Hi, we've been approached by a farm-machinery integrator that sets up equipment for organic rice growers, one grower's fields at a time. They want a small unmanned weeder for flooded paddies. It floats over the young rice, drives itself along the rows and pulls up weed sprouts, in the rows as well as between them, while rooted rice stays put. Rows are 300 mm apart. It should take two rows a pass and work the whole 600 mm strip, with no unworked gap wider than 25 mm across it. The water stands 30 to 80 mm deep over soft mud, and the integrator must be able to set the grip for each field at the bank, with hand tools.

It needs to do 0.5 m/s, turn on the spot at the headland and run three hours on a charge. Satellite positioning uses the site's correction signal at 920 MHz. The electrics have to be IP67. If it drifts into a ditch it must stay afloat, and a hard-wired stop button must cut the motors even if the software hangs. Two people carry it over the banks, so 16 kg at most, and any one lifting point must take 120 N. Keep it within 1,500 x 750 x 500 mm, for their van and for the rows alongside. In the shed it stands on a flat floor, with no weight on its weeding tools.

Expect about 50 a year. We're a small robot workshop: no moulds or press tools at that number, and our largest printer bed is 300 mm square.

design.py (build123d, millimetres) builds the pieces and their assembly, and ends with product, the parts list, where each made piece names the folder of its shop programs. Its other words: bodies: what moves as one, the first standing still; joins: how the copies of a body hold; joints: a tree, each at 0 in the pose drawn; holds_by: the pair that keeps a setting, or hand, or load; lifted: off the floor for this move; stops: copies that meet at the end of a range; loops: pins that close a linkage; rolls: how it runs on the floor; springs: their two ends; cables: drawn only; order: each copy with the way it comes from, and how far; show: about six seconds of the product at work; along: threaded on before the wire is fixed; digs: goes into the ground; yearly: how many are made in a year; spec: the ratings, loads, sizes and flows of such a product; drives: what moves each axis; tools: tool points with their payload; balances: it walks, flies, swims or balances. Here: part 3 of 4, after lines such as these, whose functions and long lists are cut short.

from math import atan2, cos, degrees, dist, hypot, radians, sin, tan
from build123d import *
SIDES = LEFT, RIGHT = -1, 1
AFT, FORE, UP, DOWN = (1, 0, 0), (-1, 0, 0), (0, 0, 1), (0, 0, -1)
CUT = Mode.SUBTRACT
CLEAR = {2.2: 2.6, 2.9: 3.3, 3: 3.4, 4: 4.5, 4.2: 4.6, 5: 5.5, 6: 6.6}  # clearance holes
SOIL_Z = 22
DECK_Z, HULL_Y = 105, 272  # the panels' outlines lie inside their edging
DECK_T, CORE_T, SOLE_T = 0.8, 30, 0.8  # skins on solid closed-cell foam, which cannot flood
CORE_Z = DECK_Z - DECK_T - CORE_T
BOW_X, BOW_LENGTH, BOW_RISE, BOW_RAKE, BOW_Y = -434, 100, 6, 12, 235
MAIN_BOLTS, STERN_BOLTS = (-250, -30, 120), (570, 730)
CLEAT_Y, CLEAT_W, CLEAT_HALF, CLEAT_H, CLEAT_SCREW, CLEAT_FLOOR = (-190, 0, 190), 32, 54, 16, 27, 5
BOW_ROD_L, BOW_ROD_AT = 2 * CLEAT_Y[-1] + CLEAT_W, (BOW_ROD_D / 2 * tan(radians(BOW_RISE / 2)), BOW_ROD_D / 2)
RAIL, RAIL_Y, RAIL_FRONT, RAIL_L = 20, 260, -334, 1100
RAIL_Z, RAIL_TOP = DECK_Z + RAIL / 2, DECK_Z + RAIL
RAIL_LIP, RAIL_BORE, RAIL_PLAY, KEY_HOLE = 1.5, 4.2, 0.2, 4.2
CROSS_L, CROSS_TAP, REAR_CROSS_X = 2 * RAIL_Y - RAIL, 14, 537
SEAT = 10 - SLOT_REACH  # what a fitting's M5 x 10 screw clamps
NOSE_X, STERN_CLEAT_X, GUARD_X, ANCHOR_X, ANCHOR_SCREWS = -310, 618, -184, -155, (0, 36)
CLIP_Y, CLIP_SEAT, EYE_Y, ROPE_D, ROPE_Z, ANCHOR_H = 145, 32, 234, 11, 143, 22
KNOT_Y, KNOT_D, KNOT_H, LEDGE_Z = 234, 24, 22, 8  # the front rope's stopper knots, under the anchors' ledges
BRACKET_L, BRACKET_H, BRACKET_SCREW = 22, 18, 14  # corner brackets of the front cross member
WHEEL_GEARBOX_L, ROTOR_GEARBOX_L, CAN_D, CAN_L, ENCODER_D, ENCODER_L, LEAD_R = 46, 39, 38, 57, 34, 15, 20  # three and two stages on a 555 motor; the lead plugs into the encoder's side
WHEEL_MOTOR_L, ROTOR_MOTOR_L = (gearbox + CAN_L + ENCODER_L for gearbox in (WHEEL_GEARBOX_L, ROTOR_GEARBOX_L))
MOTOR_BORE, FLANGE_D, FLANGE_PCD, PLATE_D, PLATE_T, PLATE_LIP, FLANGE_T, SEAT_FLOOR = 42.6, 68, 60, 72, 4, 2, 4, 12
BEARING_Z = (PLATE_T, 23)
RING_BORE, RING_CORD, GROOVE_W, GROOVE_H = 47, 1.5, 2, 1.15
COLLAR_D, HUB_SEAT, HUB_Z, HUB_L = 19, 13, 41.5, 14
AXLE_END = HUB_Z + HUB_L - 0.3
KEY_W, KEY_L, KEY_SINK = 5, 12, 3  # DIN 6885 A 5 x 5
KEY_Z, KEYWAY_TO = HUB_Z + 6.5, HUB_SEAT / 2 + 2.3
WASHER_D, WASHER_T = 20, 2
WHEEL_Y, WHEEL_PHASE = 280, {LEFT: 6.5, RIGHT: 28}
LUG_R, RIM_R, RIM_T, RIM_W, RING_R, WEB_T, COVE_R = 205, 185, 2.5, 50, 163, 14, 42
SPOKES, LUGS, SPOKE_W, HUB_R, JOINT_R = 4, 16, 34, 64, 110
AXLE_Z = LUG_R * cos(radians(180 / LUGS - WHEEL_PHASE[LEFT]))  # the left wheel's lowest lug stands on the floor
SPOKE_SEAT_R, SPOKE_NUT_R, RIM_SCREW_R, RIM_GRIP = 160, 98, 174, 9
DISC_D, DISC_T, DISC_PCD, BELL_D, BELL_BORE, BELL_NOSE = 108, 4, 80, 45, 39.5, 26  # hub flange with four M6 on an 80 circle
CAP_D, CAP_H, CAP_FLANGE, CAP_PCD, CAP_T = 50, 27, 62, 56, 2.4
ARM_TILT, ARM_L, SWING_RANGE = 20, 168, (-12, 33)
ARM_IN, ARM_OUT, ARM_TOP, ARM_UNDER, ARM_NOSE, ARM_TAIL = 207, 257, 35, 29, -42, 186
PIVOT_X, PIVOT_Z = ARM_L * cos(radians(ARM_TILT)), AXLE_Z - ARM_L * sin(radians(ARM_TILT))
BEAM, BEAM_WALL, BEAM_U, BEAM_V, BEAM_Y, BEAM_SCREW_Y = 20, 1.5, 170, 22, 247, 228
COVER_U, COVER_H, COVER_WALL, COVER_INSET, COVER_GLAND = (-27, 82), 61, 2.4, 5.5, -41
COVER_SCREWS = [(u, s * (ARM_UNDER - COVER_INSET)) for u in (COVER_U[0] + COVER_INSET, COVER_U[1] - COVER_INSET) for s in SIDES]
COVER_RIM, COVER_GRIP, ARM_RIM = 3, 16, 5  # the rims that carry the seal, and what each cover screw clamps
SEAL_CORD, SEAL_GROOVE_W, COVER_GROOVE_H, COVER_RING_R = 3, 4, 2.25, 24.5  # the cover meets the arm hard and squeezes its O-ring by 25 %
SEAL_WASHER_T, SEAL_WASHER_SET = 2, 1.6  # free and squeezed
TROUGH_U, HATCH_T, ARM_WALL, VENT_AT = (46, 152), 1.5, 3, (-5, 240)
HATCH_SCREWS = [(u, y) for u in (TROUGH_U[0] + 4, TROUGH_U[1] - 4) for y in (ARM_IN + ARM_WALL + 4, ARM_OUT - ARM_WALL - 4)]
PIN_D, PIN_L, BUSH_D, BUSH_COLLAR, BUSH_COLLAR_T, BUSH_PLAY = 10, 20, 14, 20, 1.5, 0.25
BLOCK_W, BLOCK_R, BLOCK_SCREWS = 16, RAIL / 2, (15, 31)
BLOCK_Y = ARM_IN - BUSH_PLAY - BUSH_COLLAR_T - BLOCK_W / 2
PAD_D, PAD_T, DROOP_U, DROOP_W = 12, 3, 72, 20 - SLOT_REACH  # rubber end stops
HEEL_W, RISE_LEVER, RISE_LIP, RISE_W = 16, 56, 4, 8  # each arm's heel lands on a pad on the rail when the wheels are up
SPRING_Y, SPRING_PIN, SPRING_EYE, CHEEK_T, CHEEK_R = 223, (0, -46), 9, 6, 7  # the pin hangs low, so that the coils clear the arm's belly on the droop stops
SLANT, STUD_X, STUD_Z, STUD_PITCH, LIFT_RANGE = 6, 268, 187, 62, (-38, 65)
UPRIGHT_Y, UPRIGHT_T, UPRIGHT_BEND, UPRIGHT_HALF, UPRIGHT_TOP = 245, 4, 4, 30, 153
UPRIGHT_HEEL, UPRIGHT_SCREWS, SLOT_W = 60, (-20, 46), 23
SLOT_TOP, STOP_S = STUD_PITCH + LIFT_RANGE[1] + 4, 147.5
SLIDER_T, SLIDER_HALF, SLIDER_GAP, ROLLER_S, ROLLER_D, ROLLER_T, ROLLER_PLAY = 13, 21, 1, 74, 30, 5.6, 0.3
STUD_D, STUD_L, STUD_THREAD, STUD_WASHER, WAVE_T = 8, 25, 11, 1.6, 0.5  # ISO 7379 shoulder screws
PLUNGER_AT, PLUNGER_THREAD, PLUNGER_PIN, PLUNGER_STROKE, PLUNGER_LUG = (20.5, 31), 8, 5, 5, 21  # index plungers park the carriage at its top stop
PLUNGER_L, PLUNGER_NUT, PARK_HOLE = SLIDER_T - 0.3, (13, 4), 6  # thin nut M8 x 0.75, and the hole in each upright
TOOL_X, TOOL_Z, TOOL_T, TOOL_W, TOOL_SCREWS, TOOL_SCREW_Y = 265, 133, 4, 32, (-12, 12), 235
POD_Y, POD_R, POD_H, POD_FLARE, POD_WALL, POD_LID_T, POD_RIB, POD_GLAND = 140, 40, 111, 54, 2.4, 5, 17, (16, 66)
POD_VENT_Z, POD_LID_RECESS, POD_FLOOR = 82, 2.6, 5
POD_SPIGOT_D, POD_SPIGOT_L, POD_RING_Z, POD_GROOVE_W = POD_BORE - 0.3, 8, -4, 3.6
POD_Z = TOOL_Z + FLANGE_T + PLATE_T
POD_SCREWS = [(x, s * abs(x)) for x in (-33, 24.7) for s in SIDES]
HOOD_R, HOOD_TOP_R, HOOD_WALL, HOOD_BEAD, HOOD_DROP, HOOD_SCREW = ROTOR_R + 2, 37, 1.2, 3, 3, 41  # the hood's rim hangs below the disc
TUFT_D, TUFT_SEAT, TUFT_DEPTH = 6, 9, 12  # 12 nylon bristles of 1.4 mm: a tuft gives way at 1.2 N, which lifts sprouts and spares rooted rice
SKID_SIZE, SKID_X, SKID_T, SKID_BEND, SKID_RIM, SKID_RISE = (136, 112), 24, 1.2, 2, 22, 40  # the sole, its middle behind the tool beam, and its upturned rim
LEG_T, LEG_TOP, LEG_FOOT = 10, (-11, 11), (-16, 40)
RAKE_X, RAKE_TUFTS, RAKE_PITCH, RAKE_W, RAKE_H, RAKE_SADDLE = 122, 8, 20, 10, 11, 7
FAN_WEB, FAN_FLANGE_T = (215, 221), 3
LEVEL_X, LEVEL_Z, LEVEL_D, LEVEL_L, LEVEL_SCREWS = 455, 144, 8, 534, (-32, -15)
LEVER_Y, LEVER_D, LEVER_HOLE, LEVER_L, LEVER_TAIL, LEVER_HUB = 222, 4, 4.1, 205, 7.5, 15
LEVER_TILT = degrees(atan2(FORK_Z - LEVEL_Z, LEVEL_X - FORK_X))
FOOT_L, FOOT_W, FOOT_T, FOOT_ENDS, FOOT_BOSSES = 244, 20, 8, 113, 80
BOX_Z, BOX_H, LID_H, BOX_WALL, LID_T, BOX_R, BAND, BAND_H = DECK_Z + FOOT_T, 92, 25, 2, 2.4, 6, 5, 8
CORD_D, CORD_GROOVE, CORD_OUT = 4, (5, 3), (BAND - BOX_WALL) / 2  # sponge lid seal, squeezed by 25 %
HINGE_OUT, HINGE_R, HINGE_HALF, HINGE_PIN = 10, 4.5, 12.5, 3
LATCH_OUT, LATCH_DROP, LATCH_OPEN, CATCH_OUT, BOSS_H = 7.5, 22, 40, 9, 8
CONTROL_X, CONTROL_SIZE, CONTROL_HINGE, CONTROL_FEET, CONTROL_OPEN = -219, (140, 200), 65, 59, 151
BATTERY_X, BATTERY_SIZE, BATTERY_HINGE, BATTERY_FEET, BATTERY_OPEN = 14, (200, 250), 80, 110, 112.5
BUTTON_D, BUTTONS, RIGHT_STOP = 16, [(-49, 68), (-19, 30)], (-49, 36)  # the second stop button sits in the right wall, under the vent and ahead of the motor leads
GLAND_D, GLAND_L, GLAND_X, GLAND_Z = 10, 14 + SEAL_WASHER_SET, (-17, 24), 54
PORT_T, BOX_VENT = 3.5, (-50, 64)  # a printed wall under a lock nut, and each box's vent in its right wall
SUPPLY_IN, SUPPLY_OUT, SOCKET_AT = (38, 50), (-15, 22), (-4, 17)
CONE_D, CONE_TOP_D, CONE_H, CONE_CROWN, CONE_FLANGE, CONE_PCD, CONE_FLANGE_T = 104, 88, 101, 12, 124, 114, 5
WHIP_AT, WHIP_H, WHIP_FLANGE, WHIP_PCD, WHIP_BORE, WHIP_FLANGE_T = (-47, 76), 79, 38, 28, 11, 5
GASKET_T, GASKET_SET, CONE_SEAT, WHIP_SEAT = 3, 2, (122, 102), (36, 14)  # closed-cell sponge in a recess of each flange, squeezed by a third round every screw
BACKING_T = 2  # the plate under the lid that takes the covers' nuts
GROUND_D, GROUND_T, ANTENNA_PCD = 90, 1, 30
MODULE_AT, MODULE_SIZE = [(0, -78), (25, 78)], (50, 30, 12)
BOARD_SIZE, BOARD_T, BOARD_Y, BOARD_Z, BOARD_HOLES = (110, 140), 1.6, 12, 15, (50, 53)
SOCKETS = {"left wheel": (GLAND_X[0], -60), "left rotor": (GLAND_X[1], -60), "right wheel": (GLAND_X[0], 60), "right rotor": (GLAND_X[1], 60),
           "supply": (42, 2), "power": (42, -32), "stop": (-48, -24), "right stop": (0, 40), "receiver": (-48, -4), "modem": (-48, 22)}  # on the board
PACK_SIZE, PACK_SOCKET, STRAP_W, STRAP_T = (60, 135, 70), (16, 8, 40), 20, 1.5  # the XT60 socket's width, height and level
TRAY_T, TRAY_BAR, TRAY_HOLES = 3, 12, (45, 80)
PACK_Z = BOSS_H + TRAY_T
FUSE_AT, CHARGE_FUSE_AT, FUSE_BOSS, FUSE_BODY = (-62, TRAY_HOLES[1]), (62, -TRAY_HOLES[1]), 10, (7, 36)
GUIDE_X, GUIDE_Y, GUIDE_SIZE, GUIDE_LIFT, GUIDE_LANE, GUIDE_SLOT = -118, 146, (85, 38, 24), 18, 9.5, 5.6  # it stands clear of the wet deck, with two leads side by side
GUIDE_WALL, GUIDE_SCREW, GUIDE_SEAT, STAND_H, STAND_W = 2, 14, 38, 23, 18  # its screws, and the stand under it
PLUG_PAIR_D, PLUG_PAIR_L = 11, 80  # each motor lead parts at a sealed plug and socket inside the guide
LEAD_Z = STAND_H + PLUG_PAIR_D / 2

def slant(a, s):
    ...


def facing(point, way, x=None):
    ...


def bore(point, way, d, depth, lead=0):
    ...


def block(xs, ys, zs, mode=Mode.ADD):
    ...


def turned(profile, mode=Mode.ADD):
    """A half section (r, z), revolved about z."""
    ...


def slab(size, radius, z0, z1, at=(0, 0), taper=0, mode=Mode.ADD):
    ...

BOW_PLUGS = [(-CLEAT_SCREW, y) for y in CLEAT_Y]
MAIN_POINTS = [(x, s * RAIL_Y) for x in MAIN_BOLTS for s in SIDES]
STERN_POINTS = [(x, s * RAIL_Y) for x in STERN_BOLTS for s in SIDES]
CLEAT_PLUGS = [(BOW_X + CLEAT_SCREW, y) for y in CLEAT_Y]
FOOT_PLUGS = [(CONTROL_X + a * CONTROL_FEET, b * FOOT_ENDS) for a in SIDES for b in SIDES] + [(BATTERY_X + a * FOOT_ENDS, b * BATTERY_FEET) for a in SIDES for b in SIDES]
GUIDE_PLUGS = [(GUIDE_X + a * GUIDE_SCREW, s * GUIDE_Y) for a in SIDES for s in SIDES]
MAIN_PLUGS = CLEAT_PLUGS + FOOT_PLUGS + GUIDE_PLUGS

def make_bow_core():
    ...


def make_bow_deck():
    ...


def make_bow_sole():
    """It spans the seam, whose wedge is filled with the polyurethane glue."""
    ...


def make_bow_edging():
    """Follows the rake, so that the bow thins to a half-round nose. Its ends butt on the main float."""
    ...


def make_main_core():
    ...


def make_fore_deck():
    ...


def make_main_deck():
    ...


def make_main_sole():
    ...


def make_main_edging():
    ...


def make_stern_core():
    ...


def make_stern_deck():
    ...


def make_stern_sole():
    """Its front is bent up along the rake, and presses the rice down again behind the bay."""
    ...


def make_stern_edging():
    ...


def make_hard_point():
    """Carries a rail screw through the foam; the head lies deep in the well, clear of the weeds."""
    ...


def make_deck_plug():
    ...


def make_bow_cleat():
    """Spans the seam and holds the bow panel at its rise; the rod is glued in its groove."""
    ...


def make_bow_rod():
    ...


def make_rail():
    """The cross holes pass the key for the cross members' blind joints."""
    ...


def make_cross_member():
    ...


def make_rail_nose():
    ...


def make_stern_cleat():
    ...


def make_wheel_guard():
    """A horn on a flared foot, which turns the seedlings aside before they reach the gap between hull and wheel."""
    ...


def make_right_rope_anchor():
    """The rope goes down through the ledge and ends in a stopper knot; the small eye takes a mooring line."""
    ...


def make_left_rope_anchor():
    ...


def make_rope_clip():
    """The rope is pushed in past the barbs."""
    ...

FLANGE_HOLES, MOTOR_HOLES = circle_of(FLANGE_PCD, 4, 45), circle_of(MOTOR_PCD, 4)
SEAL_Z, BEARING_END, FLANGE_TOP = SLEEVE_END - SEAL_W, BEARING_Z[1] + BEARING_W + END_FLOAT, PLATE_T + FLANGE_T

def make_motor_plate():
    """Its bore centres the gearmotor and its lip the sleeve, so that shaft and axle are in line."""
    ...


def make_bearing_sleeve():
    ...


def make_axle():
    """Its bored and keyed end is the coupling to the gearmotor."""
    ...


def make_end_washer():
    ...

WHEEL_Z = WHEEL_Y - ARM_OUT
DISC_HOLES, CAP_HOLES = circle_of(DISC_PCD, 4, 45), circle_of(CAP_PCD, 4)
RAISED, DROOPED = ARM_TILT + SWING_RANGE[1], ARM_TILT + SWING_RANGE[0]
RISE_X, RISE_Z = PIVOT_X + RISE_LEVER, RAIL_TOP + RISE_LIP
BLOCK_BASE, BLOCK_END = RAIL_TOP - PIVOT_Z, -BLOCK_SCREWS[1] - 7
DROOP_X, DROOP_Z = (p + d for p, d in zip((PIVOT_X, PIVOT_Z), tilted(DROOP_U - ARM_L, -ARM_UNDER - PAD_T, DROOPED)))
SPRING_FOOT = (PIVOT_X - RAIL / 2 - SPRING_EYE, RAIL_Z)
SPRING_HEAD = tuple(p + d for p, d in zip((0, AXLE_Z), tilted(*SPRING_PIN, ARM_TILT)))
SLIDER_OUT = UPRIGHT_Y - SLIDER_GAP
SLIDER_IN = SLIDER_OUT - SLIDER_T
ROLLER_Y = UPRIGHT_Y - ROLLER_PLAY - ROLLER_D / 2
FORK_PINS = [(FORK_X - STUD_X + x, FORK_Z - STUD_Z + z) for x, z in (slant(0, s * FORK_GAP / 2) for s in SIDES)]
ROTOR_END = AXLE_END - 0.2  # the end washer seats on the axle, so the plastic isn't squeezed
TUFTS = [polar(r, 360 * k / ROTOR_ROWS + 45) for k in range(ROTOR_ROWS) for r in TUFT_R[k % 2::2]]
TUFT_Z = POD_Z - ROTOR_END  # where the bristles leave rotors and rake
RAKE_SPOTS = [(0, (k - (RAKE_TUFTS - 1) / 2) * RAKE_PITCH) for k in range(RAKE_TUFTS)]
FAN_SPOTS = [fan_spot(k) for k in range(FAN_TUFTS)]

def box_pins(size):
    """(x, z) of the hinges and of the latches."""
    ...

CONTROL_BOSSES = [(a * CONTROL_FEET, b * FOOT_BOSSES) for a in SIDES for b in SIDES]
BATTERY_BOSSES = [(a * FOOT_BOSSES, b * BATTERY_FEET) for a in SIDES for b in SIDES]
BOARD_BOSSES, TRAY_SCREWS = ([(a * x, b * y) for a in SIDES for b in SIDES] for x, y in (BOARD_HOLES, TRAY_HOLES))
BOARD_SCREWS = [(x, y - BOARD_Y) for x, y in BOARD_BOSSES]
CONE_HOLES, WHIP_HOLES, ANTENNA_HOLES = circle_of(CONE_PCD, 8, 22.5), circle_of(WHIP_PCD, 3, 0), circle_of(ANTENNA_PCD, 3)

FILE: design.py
def make_antenna():
    with BuildPart() as antenna:
        turned([(0, -12), (4, -12), (4, 0), (22, 0), (22, 10), (19, 70), (14, 76), (0, 76)])
        for x, y in ANTENNA_HOLES:
            bore((x, y, 0), UP, 3, 8)
    return antenna.part

def make_whip():
    with BuildPart() as whip:
        turned([(0, -11), (3, -11), (3, 0), (4.5, 0), (4.5, 20), (3.5, 64), (0, 65)])
    return whip.part


def make_module():
    with BuildPart() as module:
        slab(MODULE_SIZE[:2], 2, 0, MODULE_SIZE[2])
    return module.part


def pack_plug(y0, y1, tight=0, mode=Mode.ADD):
    width, height, level = PACK_SOCKET[0] + tight, *PACK_SOCKET[1:]
    block((-width / 2, width / 2), (PACK_SIZE[1] / 2 + y0, PACK_SIZE[1] / 2 + y1), (level - height / 2, level + height / 2), mode)


def make_battery():
    with BuildPart() as pack:
        slab(PACK_SIZE[:2], 4, 0, PACK_SIZE[2])
        pack_plug(-7, 0, mode=CUT)
    return pack.part


def make_battery_plug():
    with BuildPart() as plug:
        pack_plug(-7, 14, 0.04)
    return plug.part


def make_battery_strap():
    x, top = PACK_SIZE[0] / 2, PACK_SIZE[2]
    with BuildPart() as strap:
        block((-x - STRAP_T, x + STRAP_T), (-STRAP_W / 2, STRAP_W / 2), (-TRAY_T - STRAP_T, top + STRAP_T))
        block((-x, x), (-STRAP_W, STRAP_W), (-TRAY_T, top), CUT)
    return strap.part


def make_fuse_holder():
    with BuildPart() as holder:
        block((-6, 6), (-FUSE_BODY[1], 6), (0, 2))
        block((-7, 7), [-y for y in FUSE_BODY], (0, 26))
        bore((0, 0, 0), UP, CLEAR[2.9], 2)
    return holder.part


# Where each copy stands, which body it moves with, and the order of assembly
PLACES, BODIES, JOINS = {}, {"hull": []}, []
HAND = {LEFT: "left", RIGHT: "right"}
ORIGIN, FLIP, QUARTER_BACK = Pos(0, 0, 0), Rot(180, 0, 0), Rot(0, 0, -90)
SQUEEZED, WASHER_SQUEEZED = Pos(0, 0, (GASKET_SET - GASKET_T) / 2), Pos(0, 0, (SEAL_WASHER_SET - SEAL_WASHER_T) / 2)  # a flat seal gives as much on each face


def way_of(spot, way=UP):
    return [round(v, 6) for v in (spot * Pos(way)).position - spot.position]


class Bench:
    """A list of assembly steps, for the product or for a group that is built aside."""

    def __init__(self, name=None, body="hull"):
        self.name, self.body, self.steps = name, body, []

    def put(self, piece, spots, way=UP, travel=30, body=None):
        """Adds copies; each comes from way, taken in its own frame. Gives their names."""
        names, by_way = [], {}
        for spot in spots if isinstance(spots, list) else [spots]:
            PLACES.setdefault(piece, []).append(spot)
            names.append(f"{piece}-{len(PLACES[piece])}")
            by_way.setdefault(tuple(way_of(spot, way)), []).append(names[-1])
        BODIES.setdefault(body or self.body, []).extend(names)
        self.steps += [{"put": some, "from": list(way), "travel": travel} for way, some in by_way.items()]
        return names

    def in_place(self, piece, spot, how):
        names = self.put(piece, spot)
        self.steps[-1] = {"put": names, "in_place": how}
        return names

    def together(self):
        """The last two steps are the two parts of one bought unit."""
        last = self.steps.pop()
        self.steps[-1]["put"] += last["put"]

    def take(self, group, way, travel):
        self.steps += [{"group": group.name, "steps": group.steps}, {"put": ["@" + group.name], "from": list(way), "travel": travel}]

    def then(self, *moves):
        """Carries the last step's way on outward, round what is there."""
        step = self.steps[-1]
        way, travel = step.pop("from"), step.pop("travel")
        step["path"] = [[v * travel for v in way], *map(list, moves)]

    def inserts(self, size, spots, host):
        join(self.put(f"Insert {size}", spots, travel=14), host, "press")

    def gland(self, spot, wall, piece="Gland"):
        self.put(f"Seal washer {GLAND_D}", spot * WASHER_SQUEEZED)
        self.put(piece, spot * Pos(0, 0, SEAL_WASHER_SET))
        self.put("Gland nut", spot * Pos(0, 0, -wall) * FLIP, travel=7)


def join(these, those, how):
    JOINS.extend([a, b, how] for a in these for b in those)


def at(frame, points, z=0, turn=ORIGIN):
    return [frame * Pos(x, y, z) * turn for x, y in points]


def outward(frame, s, y):
    return frame * Pos(0, s * y, 0) * Rot(-90 * s, 0, 0)


def on_rail(x, s):
    return Pos(x, s * RAIL_Y, RAIL_TOP)


def on_cross(x, y):
    return Pos(x, y, RAIL_TOP) * Rot(0, 0, 90)


def on_rail_side(x, s):
    return facing((x, s * CROSS_L / 2, RAIL_Z), (0, -s, 0), AFT)


def on_cross_side(way, y):
    return facing((PIVOT_X + way * RAIL / 2, y, RAIL_Z), (way, 0, 0), (0, 1, 0))


def handed(s):
    """Turns a right-hand fitting round for the left side."""
    return Rot(0, 0, 90 - 90 * s)


def roller(bench, piece, spot, name):
    bench.put(piece, spot, body=name)
    ROLLER_JOINTS.append({"name": name, "type": "hinge", "on": "carriage", "moves": name, "at": list(spot.position), "axis": way_of(spot)})


def build_float(name, frame, decks, band, bolts, plugs, rake=0):
    group = Bench(name.lower() + " float")
    core = group.put(f"{name} core", frame)
    join(group.put("Hard point", at(frame, bolts), travel=45) + group.put("Deck plug", at(frame, plugs), travel=45), core, "glue")
    for deck in decks:
        join(group.put(deck, frame * Pos(0, 0, CORE_T)), core, "glue")
    join(group.put(f"{name} sole", frame * Rot(0, rake, 0) * Pos(0, 0, -SOLE_T), DOWN), core, "glue")
    join(group.in_place(band, frame, "wound"), core, "glue")
    return group


def build_frame():
    """Each slot nut's spring ball keeps it where it was set by the scale. The corner brackets square the frame and take the swing unit's moment."""
    frame, rails, bracket_x = Bench("frame"), {s: Bench(f"{HAND[s]} rail") for s in SIDES}, PIVOT_X + RAIL / 2 + BRACKET_SCREW
    tops = [NOSE_X, GUARD_X, *(ANCHOR_X + x for x in ANCHOR_SCREWS), *(STUD_X + x for x in UPRIGHT_SCREWS), *(LEVEL_X + x for x in LEVEL_SCREWS), STERN_CLEAT_X]
    for s, rail in rails.items():
        rail.put("Rail", Pos(RAIL_FRONT, s * RAIL_Y, RAIL_Z))
        rail.put("Slot nut", [on_rail(x, s) for x in tops] + [Pos(x, s * RAIL_Y, DECK_Z) * FLIP for x in MAIN_BOLTS + STERN_BOLTS] + [on_rail_side(x, s) for x in (bracket_x, RISE_X)], AFT, RAIL_L + 10)

    def cross_member(name, x, nuts):
        cross = Bench(f"{name} cross member")
        cross.put("Cross member", Pos(x, -CROSS_L / 2, RAIL_Z) * Rot(0, 0, 90))
        cross.put("Slot nut", nuts, AFT, CROSS_L + 10)
        cross.put("Button screw M5x12", [facing((x, s * (CROSS_L / 2 + RAIL_LIP), RAIL_Z), (0, s, 0)) for s in SIDES])
        return cross

    side_nuts = [on_cross_side(way, s * y) for s in SIDES for way, y in ((-1, SPRING_Y), (1, CROSS_L / 2 - BRACKET_SCREW))]
    frame.take(rails[LEFT], UP, 30)
    frame.take(cross_member("front", PIVOT_X, [on_cross(PIVOT_X, s * (BLOCK_Y - y)) for s in SIDES for y in BLOCK_SCREWS] + side_nuts), FORE, PIVOT_X - RAIL_FRONT + 30)
    frame.take(rails[RIGHT], AFT, PIVOT_X - RAIL_FRONT + 30)
    frame.take(cross_member("rear", REAR_CROSS_X, [on_cross(REAR_CROSS_X, s * y) for s in SIDES for y in (CLIP_Y, EYE_Y)]), AFT, RAIL_L + RAIL_FRONT + 30 - REAR_CROSS_X)
    frame.put("Slot nut", [on_rail_side(DROOP_X, s) for s in SIDES], FORE, DROOP_X - RAIL_FRONT + 10)
    for s in SIDES:
        frame.put("Corner bracket", Pos(PIVOT_X + RAIL / 2, s * CROSS_L / 2, RAIL_Z) * Rot(90 + 90 * s, 0, 0), (1, 1, 0))
        for nut in (on_rail_side(bracket_x, s), on_cross_side(1, s * (CROSS_L / 2 - BRACKET_SCREW))):
            frame.put("Button screw M5x10", nut * Pos(0, 0, SEAT))
        frame.put("Spring anchor", on_cross_side(-1, s * SPRING_Y))
        join(frame.put("End cap", facing((RAIL_FRONT + RAIL_L, s * RAIL_Y, RAIL_Z), AFT, UP)), [f"Rail-{SIDES.index(s) + 1}"], "press")
    return frame


def fit_deck(robot):
    def fitting(piece, spot, screws=((0, 0),), seat=SEAT):
        robot.put(piece, spot, travel=40)
        robot.put("Button screw M5x10", at(spot, screws, seat), travel=65)

    for s in SIDES:
        fitting("Rail nose", on_rail(NOSE_X, s))
        fitting("Wheel guard", on_rail(GUARD_X, s))
        fitting(f"{HAND[s].title()} rope anchor", on_rail(ANCHOR_X, s), [(x, 0) for x in ANCHOR_SCREWS])
        robot.in_place("Rope knot", Pos(ANCHOR_X, s * KNOT_Y, RAIL_TOP + LEDGE_Z), "tied")
        fitting("Stern cleat", on_rail(STERN_CLEAT_X, s))
        fitting("Rope clip", Pos(REAR_CROSS_X, s * CLIP_Y, RAIL_TOP))
        robot.put("Eye bolt", Pos(REAR_CROSS_X, s * EYE_Y, RAIL_TOP))
        fitting(f"{HAND[s].title()} pivot block", Pos(PIVOT_X, s * BLOCK_Y, PIVOT_Z) * handed(s), [(0, -y) for y in BLOCK_SCREWS], BLOCK_BASE + SEAT)
        middle = s * (CROSS_L - DROOP_W) / 2
        stop = robot.put("Droop stop", Pos(DROOP_X, middle, RAIL_Z))
        robot.put("Button screw M5x20", on_rail_side(DROOP_X, s) * Pos(0, 0, DROOP_W))
        join(robot.put("Stop pad", Pos(DROOP_X, middle, DROOP_Z) * Rot(0, DROOPED, 0) * FLIP, DOWN), stop, "glue")
        stop = robot.put("Rise stop", Pos(RISE_X, s * CROSS_L / 2, RAIL_Z) * handed(s))
        robot.put("Button screw M5x10", on_rail_side(RISE_X, s) * Pos(0, 0, SEAT))
        join(robot.put("Stop pad", Pos(RISE_X, s * (ARM_OUT - HEEL_W / 2), RISE_Z) * FLIP, DOWN), stop, "glue")
        robot.put(f"{HAND[s].title()} upright", STUDS)
        feet = [on_rail(STUD_X + x, s) * Pos(0, 0, UPRIGHT_T) for x in UPRIGHT_SCREWS]
        robot.put("Wave washer M5", feet)
        robot.put("Button screw M5x10", [foot * Pos(0, 0, WAVE_T) for foot in feet])


def build_cartridge(name, frame, spin, kind, fixed):
    """Gearmotor, plate, sleeve, two bearings, seal and axle; name is the body that turns."""
    unit, shaft, motor = Bench(f"{name} cartridge", fixed), Bench(f"{name} axle", name), Bench(f"{name} motor", fixed)
    turning = frame * Rot(0, 0, spin)
    axle = shaft.put("Axle", turning)
    for z, way in zip(BEARING_Z, (DOWN, UP)):
        join(shaft.put("Bearing inner ring", turning * Pos(0, 0, z), way, 40), axle, "press")
        shaft.put("Bearing outer ring", frame * Pos(0, 0, z), way, 40, fixed)
        shaft.together()
    sleeve = unit.put("Bearing sleeve", frame)
    unit.take(shaft, way_of(frame, DOWN), 60)
    join(unit.put("Shaft seal", frame * Pos(0, 0, SEAL_Z)), sleeve, "press")  # over a fitting cone, which spares the lips
    unit.put("O-ring 47", frame * Pos(0, 0, PLATE_T + GROOVE_H / 2), DOWN)
    case = motor.put(f"{kind} gearmotor", frame)
    output = motor.put(f"{kind} gearmotor shaft", turning, body=name)
    motor.together()
    motor.put("Motor plate", frame)
    motor.put("Countersunk screw M4x10", at(frame, MOTOR_HOLES, PLATE_T))
    unit.take(motor, way_of(frame, DOWN), 30)
    unit.put("O-ring 47", frame * Pos(0, 0, GROOVE_H / 2), DOWN, WHEEL_MOTOR_L + 10)
    MOTORS[name] = case + output
    return unit


def seat_cartridge(bench, housing, name, frame, spin, kind):
    bench.inserts("M4x8", at(frame, FLANGE_HOLES), housing)
    bench.take(build_cartridge(name, frame, spin, kind, bench.body), way_of(frame), WHEEL_MOTOR_L + 10)


def key_on(bench, name, turning, hub, end):
    bench.put("Key", turning * facing((HUB_SEAT / 2 - KEY_SINK, 0, KEY_Z), AFT, UP), travel=8, body=name)
    bench.take(hub, way_of(turning), 45)
    bench.put("End washer", turning * Pos(0, 0, end), body=name)
    bench.put("Axle screw", turning * Pos(0, 0, end + WASHER_T), body=name)


def build_swing():
    swing = Bench("swing unit", "swing unit")
    swing.put("Swing beam", ARM * Pos(BEAM_U, 0, BEAM_V))
    for s in SIDES:
        side = Bench(f"{HAND[s]} arm", swing.body)
        arm = side.put(f"{HAND[s].title()} arm", ARM)
        face, rim = outward(ARM, s, ARM_OUT), outward(ARM, s, ARM_IN)
        side.inserts("M4x8", at(rim, COVER_SCREWS, 0, FLIP), arm)
        join(side.put("Pivot bush", outward(ARM, s, ARM_IN - BUSH_COLLAR_T) * Pos(ARM_L, 0, 0), DOWN, 22), arm, "press")
        side.inserts("M6x10", ARM * Pos(VENT_AT[0], s * VENT_AT[1], ARM_TOP), arm)
        seat_cartridge(side, arm, f"{HAND[s]} wheel", face, wheel_spin(s), "Wheel")
        side.put("Cap screw M4x16", at(face, FLANGE_HOLES, FLANGE_TOP))
        side.put("Cover O-ring", rim * Pos(0, 0, COVER_GROOVE_H / 2), DOWN, 75)
        cover = Bench(f"{HAND[s]} motor cover", swing.body)
        cover.put("Motor cover", rim)
        cover.gland(rim * facing((COVER_U[1], 0, COVER_GLAND), AFT, (0, 1, 0)), PORT_T)
        side.take(cover, (0, -s, 0), 75)
        side.put("Cap screw M4x25", at(rim, COVER_SCREWS, -COVER_GRIP, FLIP), travel=75)
        side.put("Vent", ARM * Pos(VENT_AT[0], s * VENT_AT[1], ARM_TOP))
        swing.take(side, (0, s, 0), 50)
        swing.put("Button screw M4x40", ARM * facing((ARM_TAIL, s * BEAM_SCREW_Y, BEAM_V), AFT), travel=45)
        swing.put("Nut M4", ARM * facing((TROUGH_U[1], s * BEAM_SCREW_Y, BEAM_V), FORE, UP), travel=12)
        swing.put("Arm hatch", ARM * Pos(0, s * (ARM_IN + ARM_OUT) / 2, ARM_TOP))
        swing.put("Tapping screw 2.9x9.5", at(ARM, [(u, s * y) for u, y in HATCH_SCREWS], ARM_TOP + HATCH_T))
    return swing


def fit_swing(robot):
    """With the arms on their droop stops, each spring is drawn up between the cheeks with a spring hook and pinned.
    The pin goes in from inboard, clear of rail and wheel, and is turned into its nut, so the pull can be reset with the wheels on."""
    (x0, z0), (x1, z1), (u, v) = SPRING_FOOT, SPRING_HEAD, SPRING_PIN
    robot.put("Swing spring", [facing((x0, s * SPRING_Y, z0), (x1 - x0, 0, z1 - z0), (0, 1, 0)) for s in SIDES])
    robot.take(build_swing(), UP, 200)
    for s in SIDES:
        robot.put("Pivot screw", outward(Pos(PIVOT_X, 0, PIVOT_Z), s, BLOCK_Y + BLOCK_W / 2), travel=70)
        robot.put("Button screw M5x40", outward(ARM * Pos(u, 0, v), s, ARM_IN) * FLIP, travel=45, body="swing unit")
        robot.put("Nut M5", outward(ARM * Pos(u, 0, v), s, 2 * SPRING_Y - ARM_IN), travel=14, body="swing unit")


def wheel_spin(s):
    return s * (WHEEL_PHASE[s] - ARM_TILT)


def fit_wheel(robot, s):
    name = f"{HAND[s]} wheel"
    turning = outward(ARM, s, ARM_OUT) * Rot(0, 0, wheel_spin(s))
    inner, wheel = turning * Pos(0, 0, WHEEL_Z), Bench(name, name)
    quarters = [inner * Rot(0, 0, 360 * k / SPOKES) for k in range(SPOKES)]
    hub = wheel.put("Wheel hub", inner)
    wheel.inserts("M6x10", at(inner, DISC_HOLES, 0, FLIP), hub)
    wheel.put("Nut M5", [q * facing((SPOKE_NUT_R, 0, WEB_T / 2), FORE, UP) for q in quarters], FORE, 15)
    for q in quarters:
        segment = Bench(f"{name} quarter {quarters.index(q) + 1}", name)
        TYRES.setdefault(name, []).extend(segment.put("Rim segment", q * QUARTER_BACK))
        segment.put("Nut M4", q * Rot(0, 0, 180 / SPOKES) * facing((RIM_SCREW_R, -RIM_GRIP, WEB_T / 2), (0, -1, 0), AFT), AFT, 20)
        wheel.take(segment, way_of(q, AFT), 20)
        wheel.put("Cap screw M5x70", q * facing((SPOKE_SEAT_R, 0, WEB_T / 2), AFT), travel=100)
    wheel.put("Cap screw M4x25", [q * Rot(0, 0, -180 / SPOKES) * facing((RIM_SCREW_R, RIM_GRIP, WEB_T / 2), (0, 1, 0)) for q in quarters], travel=95)
    wheel.put("Wheel flange", turning, DOWN, 40)
    wheel.put("Countersunk screw M6x12", at(inner, DISC_HOLES, -DISC_T, FLIP))
    key_on(robot, name, turning, wheel, HUB_Z + HUB_L)
    robot.put("Hub cap", inner * Pos(0, 0, WEB_T), body=name)
    robot.put("Tapping screw 2.2x9.5", at(inner, CAP_HOLES, WEB_T + CAP_T), body=name)


def stud_spot(s, along, y):
    x, z = slant(0, along)
    return outward(STUDS * Pos(x, 0, z), s, y)


def fit_plunger(slider, s):
    """Released with the carriage at its top stop, the pin springs into the upright's hole."""
    x, z = slant(*PLUNGER_AT)
    name, seat = f"{HAND[s]} parking pin", STUDS * facing((x, s * SLIDER_IN, z), (0, -s, 0), AFT)
    slider.put("Plunger nut", seat * Pos(0, 0, -PLUNGER_L), DOWN, 10)
    pair = slider.put("Plunger", seat) + slider.put("Plunger pin", seat, body=name)
    slider.together()
    PARK_JOINTS.append({"name": name, "type": "slide", "on": "carriage", "moves": name, "at": list(seat.position), "axis": [0, s, 0], "range": [0, PLUNGER_STROKE],
                        "after": {"tool height": LIFT_RANGE[1]}, "holds_by": pair})
    LATCH_STOPS.extend({"joint": name, "at": end, "between": pair} for end in (0, PLUNGER_STROKE))


def build_carriage():
    carriage, skid, sole = Bench("carriage", "carriage"), Bench("skid", "carriage"), Pos(TOOL_X, 0, SOIL_Z)
    carriage.put("Tool beam", Pos(TOOL_X, 0, TOOL_Z - TOOL_T))
    for s in SIDES:
        name, base = f"{HAND[s]} rotor", Pos(TOOL_X, s * POD_Y, POD_Z)
        frame, pod = base * Rot(0, 180, 0), Bench(f"{HAND[s]} pod", carriage.body)
        carriage.put("Brush hood", frame)
        carriage.put("Tapping screw 2.9x13", [Pos(TOOL_X, s * POD_Y + a * HOOD_SCREW, TOOL_Z) for a in SIDES])
        housing = pod.put("Pod", base)
        pod.gland(base * facing((-POD_R, *POD_GLAND), FORE, (0, 1, 0)), PORT_T)
        pod.then((20, -POD_GLAND[0], 0), (0, 0, 70))
        pod.gland(base * facing((POD_R, 0, POD_VENT_Z), AFT, (0, 1, 0)), PORT_T, "Box vent")
        seat_cartridge(pod, housing, name, frame, 0, "Rotor")
        lid = Bench(f"{HAND[s]} pod lid", carriage.body)
        lid.put("Pod lid", base * Pos(0, 0, POD_H))
        lid.put("Pod O-ring", base * Pos(0, 0, POD_H + POD_RING_Z), DOWN)
        pod.take(lid, UP, 30)
        pod.put("Tapping screw 2.9x9.5", at(base, POD_SCREWS, POD_H + POD_LID_T - 2))
        carriage.take(pod, UP, 60)
        carriage.put("Cap screw M4x20", at(frame, FLANGE_HOLES, FLANGE_TOP + TOOL_T))
        join(carriage.put("Seal skirt", frame), [f"Bearing sleeve-{len(PLACES['Bearing sleeve'])}"], "glue")
        rotor = Bench(name, name)
        back = rotor.put("Rotor", frame)
        join(rotor.put("Tuft", at(frame, TUFTS, ROTOR_END - TUFT_SEAT)), back, "glue")
        key_on(carriage, name, frame, rotor, AXLE_END)
        slider = Bench(f"{HAND[s]} slider", carriage.body)
        (x, z), (i, k) = slant(-SLIDER_HALF, ROLLER_S), slant(-1, 0)
        pin = STUDS * facing((x, s * ROLLER_Y, z), (i, 0, k))
        slider.inserts("M4x8", pin, slider.put(f"{HAND[s].title()} slider", STUDS))
        roller(slider, "Side roller", pin * Pos(0, 0, 0.2), f"{HAND[s]} side roller")
        slider.put("Roller screw", pin)
        fit_plunger(slider, s)
        carriage.take(slider, UP, 30)
        carriage.put("Side rake", Pos(TOOL_X, 0, 0) * handed(s), DOWN)
        carriage.put("Tapping screw 4.2x19", at(Pos(TOOL_X, s * TOOL_SCREW_Y, TOOL_Z - TOOL_T - FAN_FLANGE_T), [(x, 0) for x in TOOL_SCREWS], 0, FLIP))
    MUD.extend(skid.put("Skid leg", sole * Pos(0, 0, SKID_T)) + skid.put("Skid", sole, DOWN) + skid.put("Tapping screw 4.2x13", at(sole, [(x, 0) for x in LEG_FOOT], 0, FLIP)))
    rake, row = Bench("rake", "carriage"), Pos(TOOL_X + RAKE_X, 0, TUFT_Z)
    bar = rake.put("Rake", row)
    join(rake.put("Tuft", at(row, RAKE_SPOTS, TUFT_SEAT, FLIP)), bar, "glue")
    skid.take(rake, DOWN, 10)
    skid.then((100, 0, 0))
    skid.put("Tapping screw 4.2x16", row * FLIP)
    carriage.take(skid, DOWN, 30)
    carriage.put("Tapping screw 4.2x16", [Pos(TOOL_X + x, 0, TOOL_Z) for x in LEG_TOP])
    return carriage


def fit_side_tufts(robot):
    """They reach out under the rails, so they are glued in once the carriage is between its uprights."""
    for n, s in enumerate(SIDES):
        roots = [Pos(TOOL_X, 0, 0) * handed(s) * spot * Pos(0, 0, TUFT_SEAT) * FLIP for spot in FAN_SPOTS]
        join(robot.put("Tuft", roots, body="carriage"), [f"Side rake-{n + 1}"], "glue")


def fit_slot_rollers(robot):
    for s in SIDES:
        for level, along in (("lower", 0), ("upper", STUD_PITCH)):
            shoulder = stud_spot(s, along, SLIDER_IN + STUD_L)
            join(robot.put("Stud", shoulder * FLIP, travel=STUD_L + STUD_THREAD + 1, body="carriage"), [f"{HAND[s].title()} slider-1"], "glue")
            roller(robot, "Slot roller", stud_spot(s, along, SLIDER_OUT + ROLLER_PLAY), f"{HAND[s]} {level} roller")
            robot.put("Washer M6", shoulder, body="carriage")
            robot.put("Nut M6", shoulder * Pos(0, 0, STUD_WASHER), body="carriage")
        x, z = slant(0, SLOT_TOP)
        end = facing((STUD_X + x, s * (UPRIGHT_Y + UPRIGHT_T), STUD_Z + z), (0, s, 0), (-s * cos(radians(SLANT)), 0, s * sin(radians(SLANT))))
        robot.put("Slot stop", end)
        robot.put("Button screw M3x12", end * Pos(0, STOP_S - SLOT_TOP, 3))
        robot.put("Nut M3", end * Pos(0, STOP_S - SLOT_TOP, -UPRIGHT_T) * FLIP)


def fit_level_bar(robot):
    bar = Bench("level bar", "level bar")
    shaft = bar.put("Level shaft", LEVEL)
    for s in SIDES:
        hub = bar.put("Lever hub", outward(LEVEL, s, LEVER_Y), travel=70)
        join(bar.put("Lever", LEVEL * facing((LEVER_TAIL, s * LEVER_Y, 0), FORE)), shaft + hub, "glue")
        bar.put("Level block", on_rail(LEVEL_X, s), (0, s, 0), body="hull")
    robot.take(bar, UP, 18)
    robot.then((55, 0, 0), (0, 0, 220))
    for s in SIDES:
        robot.put("Button screw M5x10", at(on_rail(LEVEL_X, s), [(x, 0) for x in LEVEL_SCREWS], SEAT), travel=45)
        pins = [STUDS * facing((x, s * (SLIDER_OUT - 2), z), (0, -s, 0)) for x, z in FORK_PINS]
        join(robot.put("Fork pin", pins, body="carriage"), [f"{HAND[s].title()} slider-1"], "glue")


def panel_part(bench, piece, spot):
    bench.put(f"Seal washer {BUTTON_D}", spot * WASHER_SQUEEZED)
    bench.put(piece, spot * Pos(0, 0, SEAL_WASHER_SET), travel=35)
    bench.put("Panel nut", spot * Pos(0, 0, -BOX_WALL) * FLIP, travel=26)


def start_box(name, frame, size, feet, bosses):
    box = Bench(f"{name.lower()} box")
    base = box.put(f"{name} box", frame)
    box.gland(frame * facing((BOX_VENT[0], size[1] / 2, BOX_VENT[1]), (0, 1, 0), AFT), BOX_WALL, "Box vent")
    box.put("Box foot", feet, DOWN)
    box.put("Tapping screw 4.2x13", at(frame, bosses, -FOOT_T / 2, FLIP))
    join(box.put(f"{name} lid cord", frame * Pos(0, 0, BOX_H - CORD_GROOVE[1] + CORD_D / 2)), base, "glue")
    return box, base


def close_box(box, base, lid, frame, size, hinge_y, opens):
    """Hangs the lid and its two latches on their pins; it opens once both latches are down."""
    hinge, pivot = (frame * Pos(x, 0, z) for x, z in box_pins(size))
    latches = {f"{lid.name} {HAND[s]} latch": pivot * Pos(0, s * hinge_y, 0) for s in SIDES}
    box.take(lid, UP, 40)
    for name, spot in latches.items():
        latch, = box.put("Latch", spot, AFT, body=name)
        LID_JOINTS.append({"name": name, "type": "hinge", "on": "hull", "moves": name, "at": list(spot.position), "axis": [0, 1, 0], "range": [0, LATCH_OPEN],
                           "holds_by": [latch, BODIES[lid.name][0]]})
        LATCH_STOPS.append({"joint": name, "at": LATCH_OPEN, "between": [latch, *base]})
    join(box.put("Hinge pin", [outward(axis, s, hinge_y - HINGE_HALF) for axis in (hinge, pivot) for s in SIDES]), base, "press")
    LID_JOINTS.append({"name": lid.name, "type": "hinge", "on": "hull", "moves": lid.name, "at": list(hinge.position), "axis": [0, -1, 0], "range": [0, opens], "holds_by": "hand",
                       "after": dict.fromkeys(latches, LATCH_OPEN)})
    return box


def fit_cover(lid, name, spot, holes, flange, piece):
    """An antenna's cover, bolted down until the lips of its recess meet the lid."""
    lid.put(f"{name} gasket", spot * SQUEEZED, travel=90)
    lid.put(piece, spot, travel=90)
    lid.put("Sealing screw M3x16", at(spot, holes, flange))
    lid.put("Nut M3", at(spot, holes, -LID_T - BACKING_T, FLIP))


def build_control_box():
    (length, width), top = CONTROL_SIZE, CONTROL * Pos(0, 0, BOX_H + LID_H)
    box, base = start_box("Control", CONTROL, CONTROL_SIZE, at(CONTROL, [(a * CONTROL_FEET, 0) for a in SIDES], -FOOT_T, Rot(0, 0, 90)), CONTROL_BOSSES)
    box.put("Main board", BOARD, travel=90)
    box.put("Tapping screw 2.9x9.5", at(BOARD, BOARD_SCREWS, BOARD_T))
    for piece, (x, z) in zip(("Stop button", "Power button"), BUTTONS):
        panel_part(box, piece, CONTROL * facing((x, -width / 2, z), (0, -1, 0), AFT))
    panel_part(box, "Stop button", CONTROL * facing((RIGHT_STOP[0], width / 2, RIGHT_STOP[1]), (0, 1, 0), AFT))
    for spot in [facing((x, s * width / 2, GLAND_Z), (0, s, 0), AFT) for s in SIDES for x in GLAND_X] + [facing((length / 2, *SUPPLY_IN), AFT, (0, 1, 0))]:
        box.gland(CONTROL * spot, BOX_WALL)
    lid, whip = Bench("control lid", "control lid"), top * Pos(*WHIP_AT)
    shell = lid.put("Control lid", CONTROL * Pos(0, 0, BOX_H))
    lid.put("Ground plate", top)
    lid.put("Satellite antenna", top * Pos(0, 0, GROUND_T))
    lid.put("Button screw M3x10", at(top, ANTENNA_HOLES, -LID_T, FLIP))
    lid.put("Radio antenna", whip)
    lid.put("Antenna nut", whip * Pos(0, 0, -LID_T) * FLIP)
    lid.put("Backing plate", top * Pos(0, 0, -LID_T - BACKING_T), DOWN)
    fit_cover(lid, "Cone", top, CONE_HOLES, CONE_FLANGE_T, "Cone")
    fit_cover(lid, "Whip", whip, WHIP_HOLES, WHIP_FLANGE_T, "Whip cover")
    for piece, spot in zip(("Satellite receiver", "Radio modem"), at(top, MODULE_AT, -LID_T, FLIP)):
        join(lid.put(piece, spot), shell, "glue")  # on acrylic foam tape
    return close_box(box, base, lid, CONTROL, CONTROL_SIZE, CONTROL_HINGE, CONTROL_OPEN)

def build_battery_box():
    (length, width), floor, bed = BATTERY_SIZE, BATTERY * Pos(0, 0, BOSS_H), BATTERY * Pos(0, 0, PACK_Z)
    box, base = start_box("Battery", BATTERY, BATTERY_SIZE, at(BATTERY, [(0, s * BATTERY_FEET) for s in SIDES], -FOOT_T), BATTERY_BOSSES)
    panel_part(box, "Supply socket", OUTLET)
    panel_part(box, "Charging socket", BATTERY * facing((SOCKET_AT[0], -width / 2, SOCKET_AT[1]), (0, -1, 0), AFT))
    tray = box.put("Battery tray", floor, travel=90)
    box.put("Tapping screw 2.9x9.5", at(floor, TRAY_SCREWS, TRAY_T))
    box.put("Fuse holder", floor * Pos(*FUSE_AT, FUSE_BOSS), travel=90)
    box.put("Charge fuse holder", floor * Pos(*CHARGE_FUSE_AT, FUSE_BOSS) * Rot(0, 0, 180), travel=90)
    box.put("Tapping screw 2.9x9.5", at(floor, (FUSE_AT, CHARGE_FUSE_AT), FUSE_BOSS + 2))
    pack = box.put("Battery", bed, travel=100)
    join(box.in_place("Battery strap", bed, "wound"), pack + tray, "tie")
    join(box.put("Battery plug", bed, (0, 1, 0), 12), pack, "press")
    box.then((0, 0, 60))
    lid = Bench("battery lid", "battery lid")
    lid.put("Battery lid", BATTERY * Pos(0, 0, BOX_H))
    return close_box(box, base, lid, BATTERY, BATTERY_SIZE, BATTERY_HINGE, BATTERY_OPEN)


def plug_in(robot):
    """Boxes, arms and pods come with their leads threaded and tested; on the robot they are only plugged together."""
    join(robot.put("Supply plug", OUTLET * Pos(0, 0, SEAL_WASHER_SET), travel=10), ["Supply socket-1"], "snap")
    robot.then((0, 0, 150))
    for s in SIDES:
        spot = Pos(GUIDE_X, s * GUIDE_Y, DECK_Z)
        robot.put("Guide stand", spot, travel=10)
        robot.then((0, s * 12, 0), (0, 0, 120))
        for y in (-GUIDE_LANE, GUIDE_LANE):
            for piece, way in (("Lead socket", FORE), ("Lead plug", AFT)):
                robot.put(piece, spot * facing((0, y, LEAD_Z), way, UP), AFT)
            robot.together()
        robot.put("Cable guide", spot, travel=24)
        robot.then((0, s * 12, 0), (0, 0, 120))
    robot.put("Tapping screw 4.2x50", at(ORIGIN, GUIDE_PLUGS, DECK_Z + GUIDE_SEAT), travel=55)


def build_robot():
    robot, cores, seam = Bench(), Pos(0, 0, CORE_Z), Pos(BOW_X, 0, DECK_Z)
    bow = seam * Rot(0, BOW_RISE, 0)
    robot.take(build_float("Main", cores, ("Main deck", "Fore deck"), "Main edging", MAIN_POINTS, MAIN_PLUGS), UP, 30)
    robot.take(build_frame(), UP, 30)
    robot.take(build_float("Stern", cores, ("Stern deck",), "Stern edging", STERN_POINTS, []), DOWN, 30)
    robot.put("Button screw M5x10", at(ORIGIN, MAIN_POINTS + STERN_POINTS, DECK_Z - SEAT, FLIP), travel=50)
    robot.take(build_float("Bow", bow * Pos(0, 0, CORE_Z - DECK_Z), ("Bow deck",), "Bow edging", [], BOW_PLUGS, BOW_RAKE), FORE, 30)
    join(["Bow sole-1"], ["Main sole-1"], "glue")
    rod = robot.put("Bow rod", seam * facing((BOW_ROD_AT[0], 0, BOW_ROD_AT[1]), (0, 1, 0), UP), AFT)
    join(robot.put("Bow cleat", at(seam, [(0, y) for y in CLEAT_Y])), rod, "glue")
    robot.put("Tapping screw 4.2x19", at(ORIGIN, CLEAT_PLUGS, DECK_Z + CLEAT_FLOOR) + at(bow, BOW_PLUGS, CLEAT_FLOOR))
    fit_deck(robot)
    robot.take(build_carriage(), SLOT_WAY, 340)
    fit_slot_rollers(robot)
    fit_side_tufts(robot)
    fit_level_bar(robot)
    robot.take(build_battery_box(), UP, 150)
    robot.take(build_control_box(), UP, 150)
    robot.put("Tapping screw 4.2x19", at(ORIGIN, FOOT_PLUGS, BOX_Z))
    fit_swing(robot)
    plug_in(robot)
    for s in SIDES:
        fit_wheel(robot, s)
    return robot.steps


ARM, STUDS, LEVEL = Pos(0, 0, AXLE_Z) * Rot(0, ARM_TILT, 0), Pos(STUD_X, 0, STUD_Z), Pos(LEVEL_X, 0, LEVEL_Z) * Rot(0, LEVER_TILT, 0)
CONTROL, BATTERY = Pos(CONTROL_X, 0, BOX_Z), Pos(BATTERY_X, 0, BOX_Z)
BOARD, SLOT_WAY = CONTROL * Pos(0, BOARD_Y, BOARD_Z), (sin(radians(SLANT)), 0, cos(radians(SLANT)))
OUTLET = BATTERY * facing((-BATTERY_SIZE[0] / 2, *SUPPLY_OUT), FORE, (0, -1, 0))
MOTORS, TYRES, MUD, LID_JOINTS, LATCH_STOPS, ROLLER_JOINTS, PARK_JOINTS = {}, {}, [], [], [], [], []
ORDER = build_robot()

# Finishes, bought units and cables
WHITE, GREY, IVORY, PEARL, BLACK = "#f4f5fb plastic", "#b4bccf plastic", "#dde6e8 plastic", "#dcdbe6 plastic", "black plastic"
FOAM, PAINT, RUBBER, ALU, STAINLESS, A2 = "#9a9484 plastic", "white paint", "black rubber", "aluminium", "stainless steel", "stainless steel 304"
HARD_STAINLESS, ROPE_BLUE, SANDED, SPONGE = "stainless steel 420", "#2f78c4 plastic", "#aeaaa0 plastic", "grey rubber"
PLUNGER = "stainless index plunger M8x0.75 with rest position, pin 5, stroke 5"
BEARING = "BEARING 6002"  # 2RS with C3 clearance, in 440C stainless
LEAD_PAIR = "in-line connector pair, 6 poles IP67 5 A, moulded on its leads"
CONTROL_CASE, BATTERY_CASE = (f"hinged ABS enclosure {length} x {width} x {BOX_H + LID_H} IP67" for length, width in (CONTROL_SIZE, BATTERY_SIZE))
WHEEL_MOTOR = "DC gear motor 42 mm, 24 V 30 W, 100:1, with Hall encoder"
ROTOR_MOTOR = "DC gear motor 42 mm, 24 V 20 W, 19:1, with Hall encoder"


def made(folder, material="ASA", finish=WHITE, **more):
    return {"folder": folder, "material": material, "finish": finish, **more}


def steel(name, material=A2):
    return {"bought": name, "material": material, "finish": STAINLESS}


def unit(name, material, finish, grams, *threads):
    return {"bought": name, "material": material, "finish": finish, "grams": grams, "threads": list(threads)}


def thread(d, pitch, z0, z1, male=False, spot=(0, 0)):
    return {"male": male, "d": d, "pitch": pitch, "from": [*spot, z0], "to": [*spot, z1]}


MOTOR_THREADS = [thread(4, 0.7, 0, -8, False, spot) for spot in MOTOR_HOLES]
PANEL_THREAD = thread(BUTTON_D, 1, 0, -14, True)


def cable(d, *points, finish=RUBBER):
    """Points are (x, y, z) on the hull, or (body, x, y, z); a last tuple gives the direction, else it follows the neighbours."""
    rows = [p if isinstance(p[0], str) else ("hull", *p) for p in points]
    spots = [Vector(*row[1:4]) for row in rows]
    ways = [Vector(row[4]) if len(row) > 4 else (spots[k] - spots[max(k - 1, 0)]).normalized() + (spots[k + 1] - spots[k]).normalized() for k, row in enumerate(rows)]
    return {"d": d, "finish": finish, "through": [[row[0], list(spot), list(way.normalized())] for row, spot, way in zip(rows, spots, ways)]}


def socket(name, way=UP):
    return (*(BOARD * Pos(*SOCKETS[name], BOARD_T + 10)).position, way)


def led(body, frame, x, y, z, way):
    return (body, *(frame * Pos(x, y, z)).position, way_of(frame, way))


def motor_cables(s):
    """From the board through a gland to the plug pair in the guide, then aft along the deck and in a slack loop to each motor.
    Each half passes its gland with bare contacts, which are clicked into their housing inside."""
    out, wall, high, low = (0, s, 0), s * CONTROL_SIZE[1] / 2, BOX_Z + GLAND_Z, DECK_Z + LEAD_Z
    (x0, x1), (inner, outer), half, tail = (CONTROL_X + x for x in GLAND_X), (s * (GUIDE_Y + a * GUIDE_LANE) for a in SIDES), GUIDE_SIZE[0] / 2, PLUG_PAIR_L / 2
    face, pod, level = outward(ARM, s, ARM_OUT), Pos(TOOL_X, s * POD_Y, POD_Z), ARM_IN + COVER_GLAND - ARM_OUT
    in_cover = [(COVER_U[1] + GLAND_L, 0, level, FORE), (COVER_U[1] - 9, 0, level, FORE), (LEAD_R, 0, 1 + ENCODER_L * 0.8 - WHEEL_MOTOR_L, FORE)]
    in_pod = [(-POD_R - GLAND_L, *POD_GLAND, AFT), (9 - POD_R, *POD_GLAND, AFT), (0, 26, 69, (1, 0, 0.2)), (26, 0, 77, (0, -1, 0.2)), (0, -26, 88, (-1, 0, 0.3)),
              (-LEAD_R - 2, -4, ROTOR_MOTOR_L - ENCODER_L * 0.8, (0, 1, 0.2))]
    return [
        cable(5, socket(f"{HAND[s]} wheel"), (x0, wall - s * 9, high, out), (x0, wall + s * GLAND_L, high, out), (x0 + 7, s * 141, high - 17), (x0 + 36, outer, low + 1),
              (GUIDE_X - half, outer, low, AFT), (GUIDE_X - tail, outer, low, AFT)),
        cable(5, (GUIDE_X + tail, outer, low, AFT), (GUIDE_X + half, outer, low, AFT), (-44, s * 152, DECK_Z + 16), (-8, s * 145, DECK_Z + 4, AFT), (102, s * 136, DECK_Z + 4, AFT), (125, s * 139, 130, UP),
              *(led("swing unit", face, *point) for point in in_cover)),
        cable(5, socket(f"{HAND[s]} rotor"), (x1, wall - s * 9, high, out), (x1, wall + s * GLAND_L, high, out), (x1 + 4, inner - s * 3, high - 17, (0.35, 0.3 * s, -1)),
              (GUIDE_X - half - 8, inner, low, AFT), (GUIDE_X - tail, inner, low, AFT)),
        cable(5, (GUIDE_X + tail, inner, low, AFT), (GUIDE_X + half, inner, low, AFT), (-44, s * 140, low - 3), (-14, s * 155, DECK_Z + 15), (30, s * 196, DECK_Z + 4), (62, s * 206, DECK_Z + 4), (88, s * 186, DECK_Z + 4),
              (118, s * 174, 116), (136, s * 178, 148), (150, s * 168, 187), *(led("carriage", pod, *point) for point in in_pod)),
    ]


def box_cables():
    rear, front, under = CONTROL_X + CONTROL_SIZE[0] / 2, BATTERY_X - BATTERY_SIZE[0] / 2, BOX_Z + BOX_H + LID_H - LID_T
    (y0, z0), (y1, z1), side = (SUPPLY_OUT[0], BOX_Z + SUPPLY_OUT[1]), (SUPPLY_IN[0], BOX_Z + SUPPLY_IN[1]), SEAL_WASHER_SET + CONTROL_SIZE[1] / 2
    (fuse_x, fuse_y), (charge_x, charge_y) = ((BATTERY_X + x, y) for x, y in (FUSE_AT, CHARGE_FUSE_AT))
    (near, far), low, lid, loop = FUSE_BODY, under - MODULE_SIZE[2], "control lid", front - SEAL_WASHER_SET - 20
    (rx, ry), (mx, my) = ((CONTROL_X + x, y) for x, y in MODULE_AT)
    (sx, sz), (px, pz), (tx, tz) = ((CONTROL_X + x, BOX_Z + z) for x, z in [*BUTTONS, RIGHT_STOP])
    plug_y, plug_z, terminal, left, right = PACK_SIZE[1] / 2 + 14, BOX_Z + PACK_Z + PACK_SOCKET[2], BOX_Z + 36, (0, -1, 0), (0, 1, 0)
    return [
        cable(6, (BATTERY_X - 4, plug_y, plug_z, right), (BATTERY_X - 33, plug_y + 29, plug_z - 6, FORE), (fuse_x, fuse_y + 4, terminal, left), (fuse_x, fuse_y - near, terminal, left)),
        cable(6, (fuse_x, fuse_y - far, terminal, left), (fuse_x + 5, y0 + 24, z0 + 5, left), (front + 22 - SEAL_WASHER_SET, y0, z0, FORE)),
        cable(6, (loop, y0 - 24, z0, left), (loop, y0 - 47, z0 + 30, UP), (loop - 2, y0 - 18, z0 + 62, right), (loop + 4, y1 - 28, z1 + 12, (0, 1, -0.5)), (rear + GLAND_L, y1, z1, FORE), (rear - 9, y1, z1, FORE),
              (rear - 32, y1 - 8, z1 + 3), socket("supply", DOWN)),
        cable(4, (BATTERY_X + SOCKET_AT[0], 22 - SEAL_WASHER_SET - BATTERY_SIZE[1] / 2, BOX_Z + SOCKET_AT[1], right), (BATTERY_X + 12, charge_y - 8, BOX_Z + 26, AFT), (charge_x - 18, charge_y - 14, terminal, AFT),
              (charge_x, charge_y + near, terminal, right)),
        cable(4, (charge_x, charge_y + far, terminal, right), (charge_x - 4, plug_y, plug_z - 4, right), (BATTERY_X + 31, plug_y + 27, plug_z, FORE), (BATTERY_X + 4, plug_y, plug_z, left)),
        cable(3, (sx, 26 - side, sz, right), (sx, -35, sz - 6), socket("stop", DOWN)),
        cable(3, (tx, side - 26, tz, left), (tx + 22, 52, tz + 10, AFT), socket("right stop", DOWN)),
        cable(5, (px, 26 - side, pz, right), (px + 4, -42, pz + 12), (px + 36, -20, pz + 24), socket("power", DOWN)),
        cable(3, (lid, rx - 8, ry, low, DOWN), (rx + 10, ry + 4, low - 26), (rx + 34, ry + 28, low - 32), (rx + 10, ry + 56, low - 34), (rx - 30, ry + 72, low - 42), socket("receiver", DOWN)),
        cable(3, (lid, mx - 8, my, low, DOWN), (mx + 9, my - 10, low - 24), (mx + 19, my - 38, low - 26), (mx - 7, my - 62, low - 26), (mx - 49, my - 52, low - 36), socket("modem", DOWN)),
        cable(2, (lid, CONTROL_X, 0, under - 8.5, DOWN), (lid, CONTROL_X, -22, low - 6, left), (lid, rx, ry + MODULE_SIZE[1] / 2, low + 4, left)),
        cable(2, (lid, CONTROL_X + WHIP_AT[0], WHIP_AT[1], under - 8.5, DOWN), (lid, CONTROL_X + WHIP_AT[0] + 18, my, low - 5, AFT), (lid, mx - MODULE_SIZE[0] / 2, my, low + 4, AFT)),
    ]


def ropes():
    """Two carrying ropes: the front one stands in an arch between its stopper knots, and gives way to the battery lid; the rear one lies in its clips."""
    across, eye = (0, 1, 0), ROPE_Z - 4
    arch = [(ANCHOR_X, KNOT_Y, RAIL_TOP + LEDGE_Z - KNOT_H, DOWN), (ANCHOR_X, KNOT_Y, RAIL_TOP + ANCHOR_H - 2, DOWN), (-149, 208, 182), (-140, 160, 218), (-131, 100, 252)]
    slack = [(REAR_CROSS_X, EYE_Y + 8, eye, across), (REAR_CROSS_X, EYE_Y - 8, eye, across), (REAR_CROSS_X, CLIP_Y, RAIL_TOP + CLIP_SEAT, across), (REAR_CROSS_X + 2, 70, 148)]  # spliced round the eye bolts
    return [cable(ROPE_D, *((x, -y, z, *((i, j, -k) for i, j, k in way)) for x, y, z, *way in half), middle, *half[::-1], finish=ROPE_BLUE) for half, middle in ((arch, (-125, 0, 277)), (slack, (REAR_CROSS_X + 2, 0, 144)))]


def on_soil(swing):
    """Wheels and skid stand on the same soil, so swing unit and carriage rise and fall together."""
    rise = ARM_L * (sin(radians(ARM_TILT + swing)) - sin(radians(ARM_TILT)))
    return {"swing": swing, "tool height": round(rise / cos(radians(SLANT)), 1)}


def working(way, swing):
    return {"roll": way, **on_soil(swing), "left rotor": 360 + 3 * way, "right rotor": 360 + 3 * way}


def copies(piece, shape):
    return [spot * shape for spot in PLACES[piece]]


if __name__ == "__main__":
    assembly = Compound(children=[
        *copies("Bow core", make_bow_core()),  # Bow core
        *copies("Main core", make_main_core()),  # Main core
        *copies("Stern core", make_stern_core()),  # Stern core
        *copies("Bow deck", make_bow_deck()),  # Bow deck
        *copies("Fore deck", make_fore_deck()),  # Fore deck
        *copies("Main deck", make_main_deck()),  # Main deck
        *copies("Stern deck", make_stern_deck()),  # Stern deck
        *copies("Bow sole", make_bow_sole()),  # Bow sole
        *copies("Main sole", make_main_sole()),  # Main sole
        *copies("Stern sole", make_stern_sole()),  # Stern sole
        *copies("Bow edging", make_bow_edging()),  # Bow edging
        *copies("Main edging", make_main_edging()),  # Main edging
        *copies("Stern edging", make_stern_edging()),  # Stern edging
        *copies("Hard point", make_hard_point()),  # Hard point
        *copies("Deck plug", make_deck_plug()),  # Deck plug
        *copies("Bow cleat", make_bow_cleat()),  # Bow cleat
        *copies("Bow rod", make_bow_rod()),  # Bow rod
        *copies("Rail", make_rail()),  # Rail
        *copies("Cross member", make_cross_member()),  # Cross member
        *copies("Rail nose", make_rail_nose()),  # Rail nose
        *copies("Stern cleat", make_stern_cleat()),  # Stern cleat
        *copies("Wheel guard", make_wheel_guard()),  # Wheel guard
        *copies("Left rope anchor", make_left_rope_anchor()),  # Left rope anchor
        *copies("Right rope anchor", make_right_rope_anchor()),  # Right rope anchor
        *copies("Rope clip", make_rope_clip()),  # Rope clip
        *copies("Motor plate", make_motor_plate()),  # Motor plate
        *copies("Bearing sleeve", make_bearing_sleeve()),  # Bearing sleeve
        *copies("Axle", make_axle()),  # Axle
        *copies("End washer", make_end_washer()),  # End washer
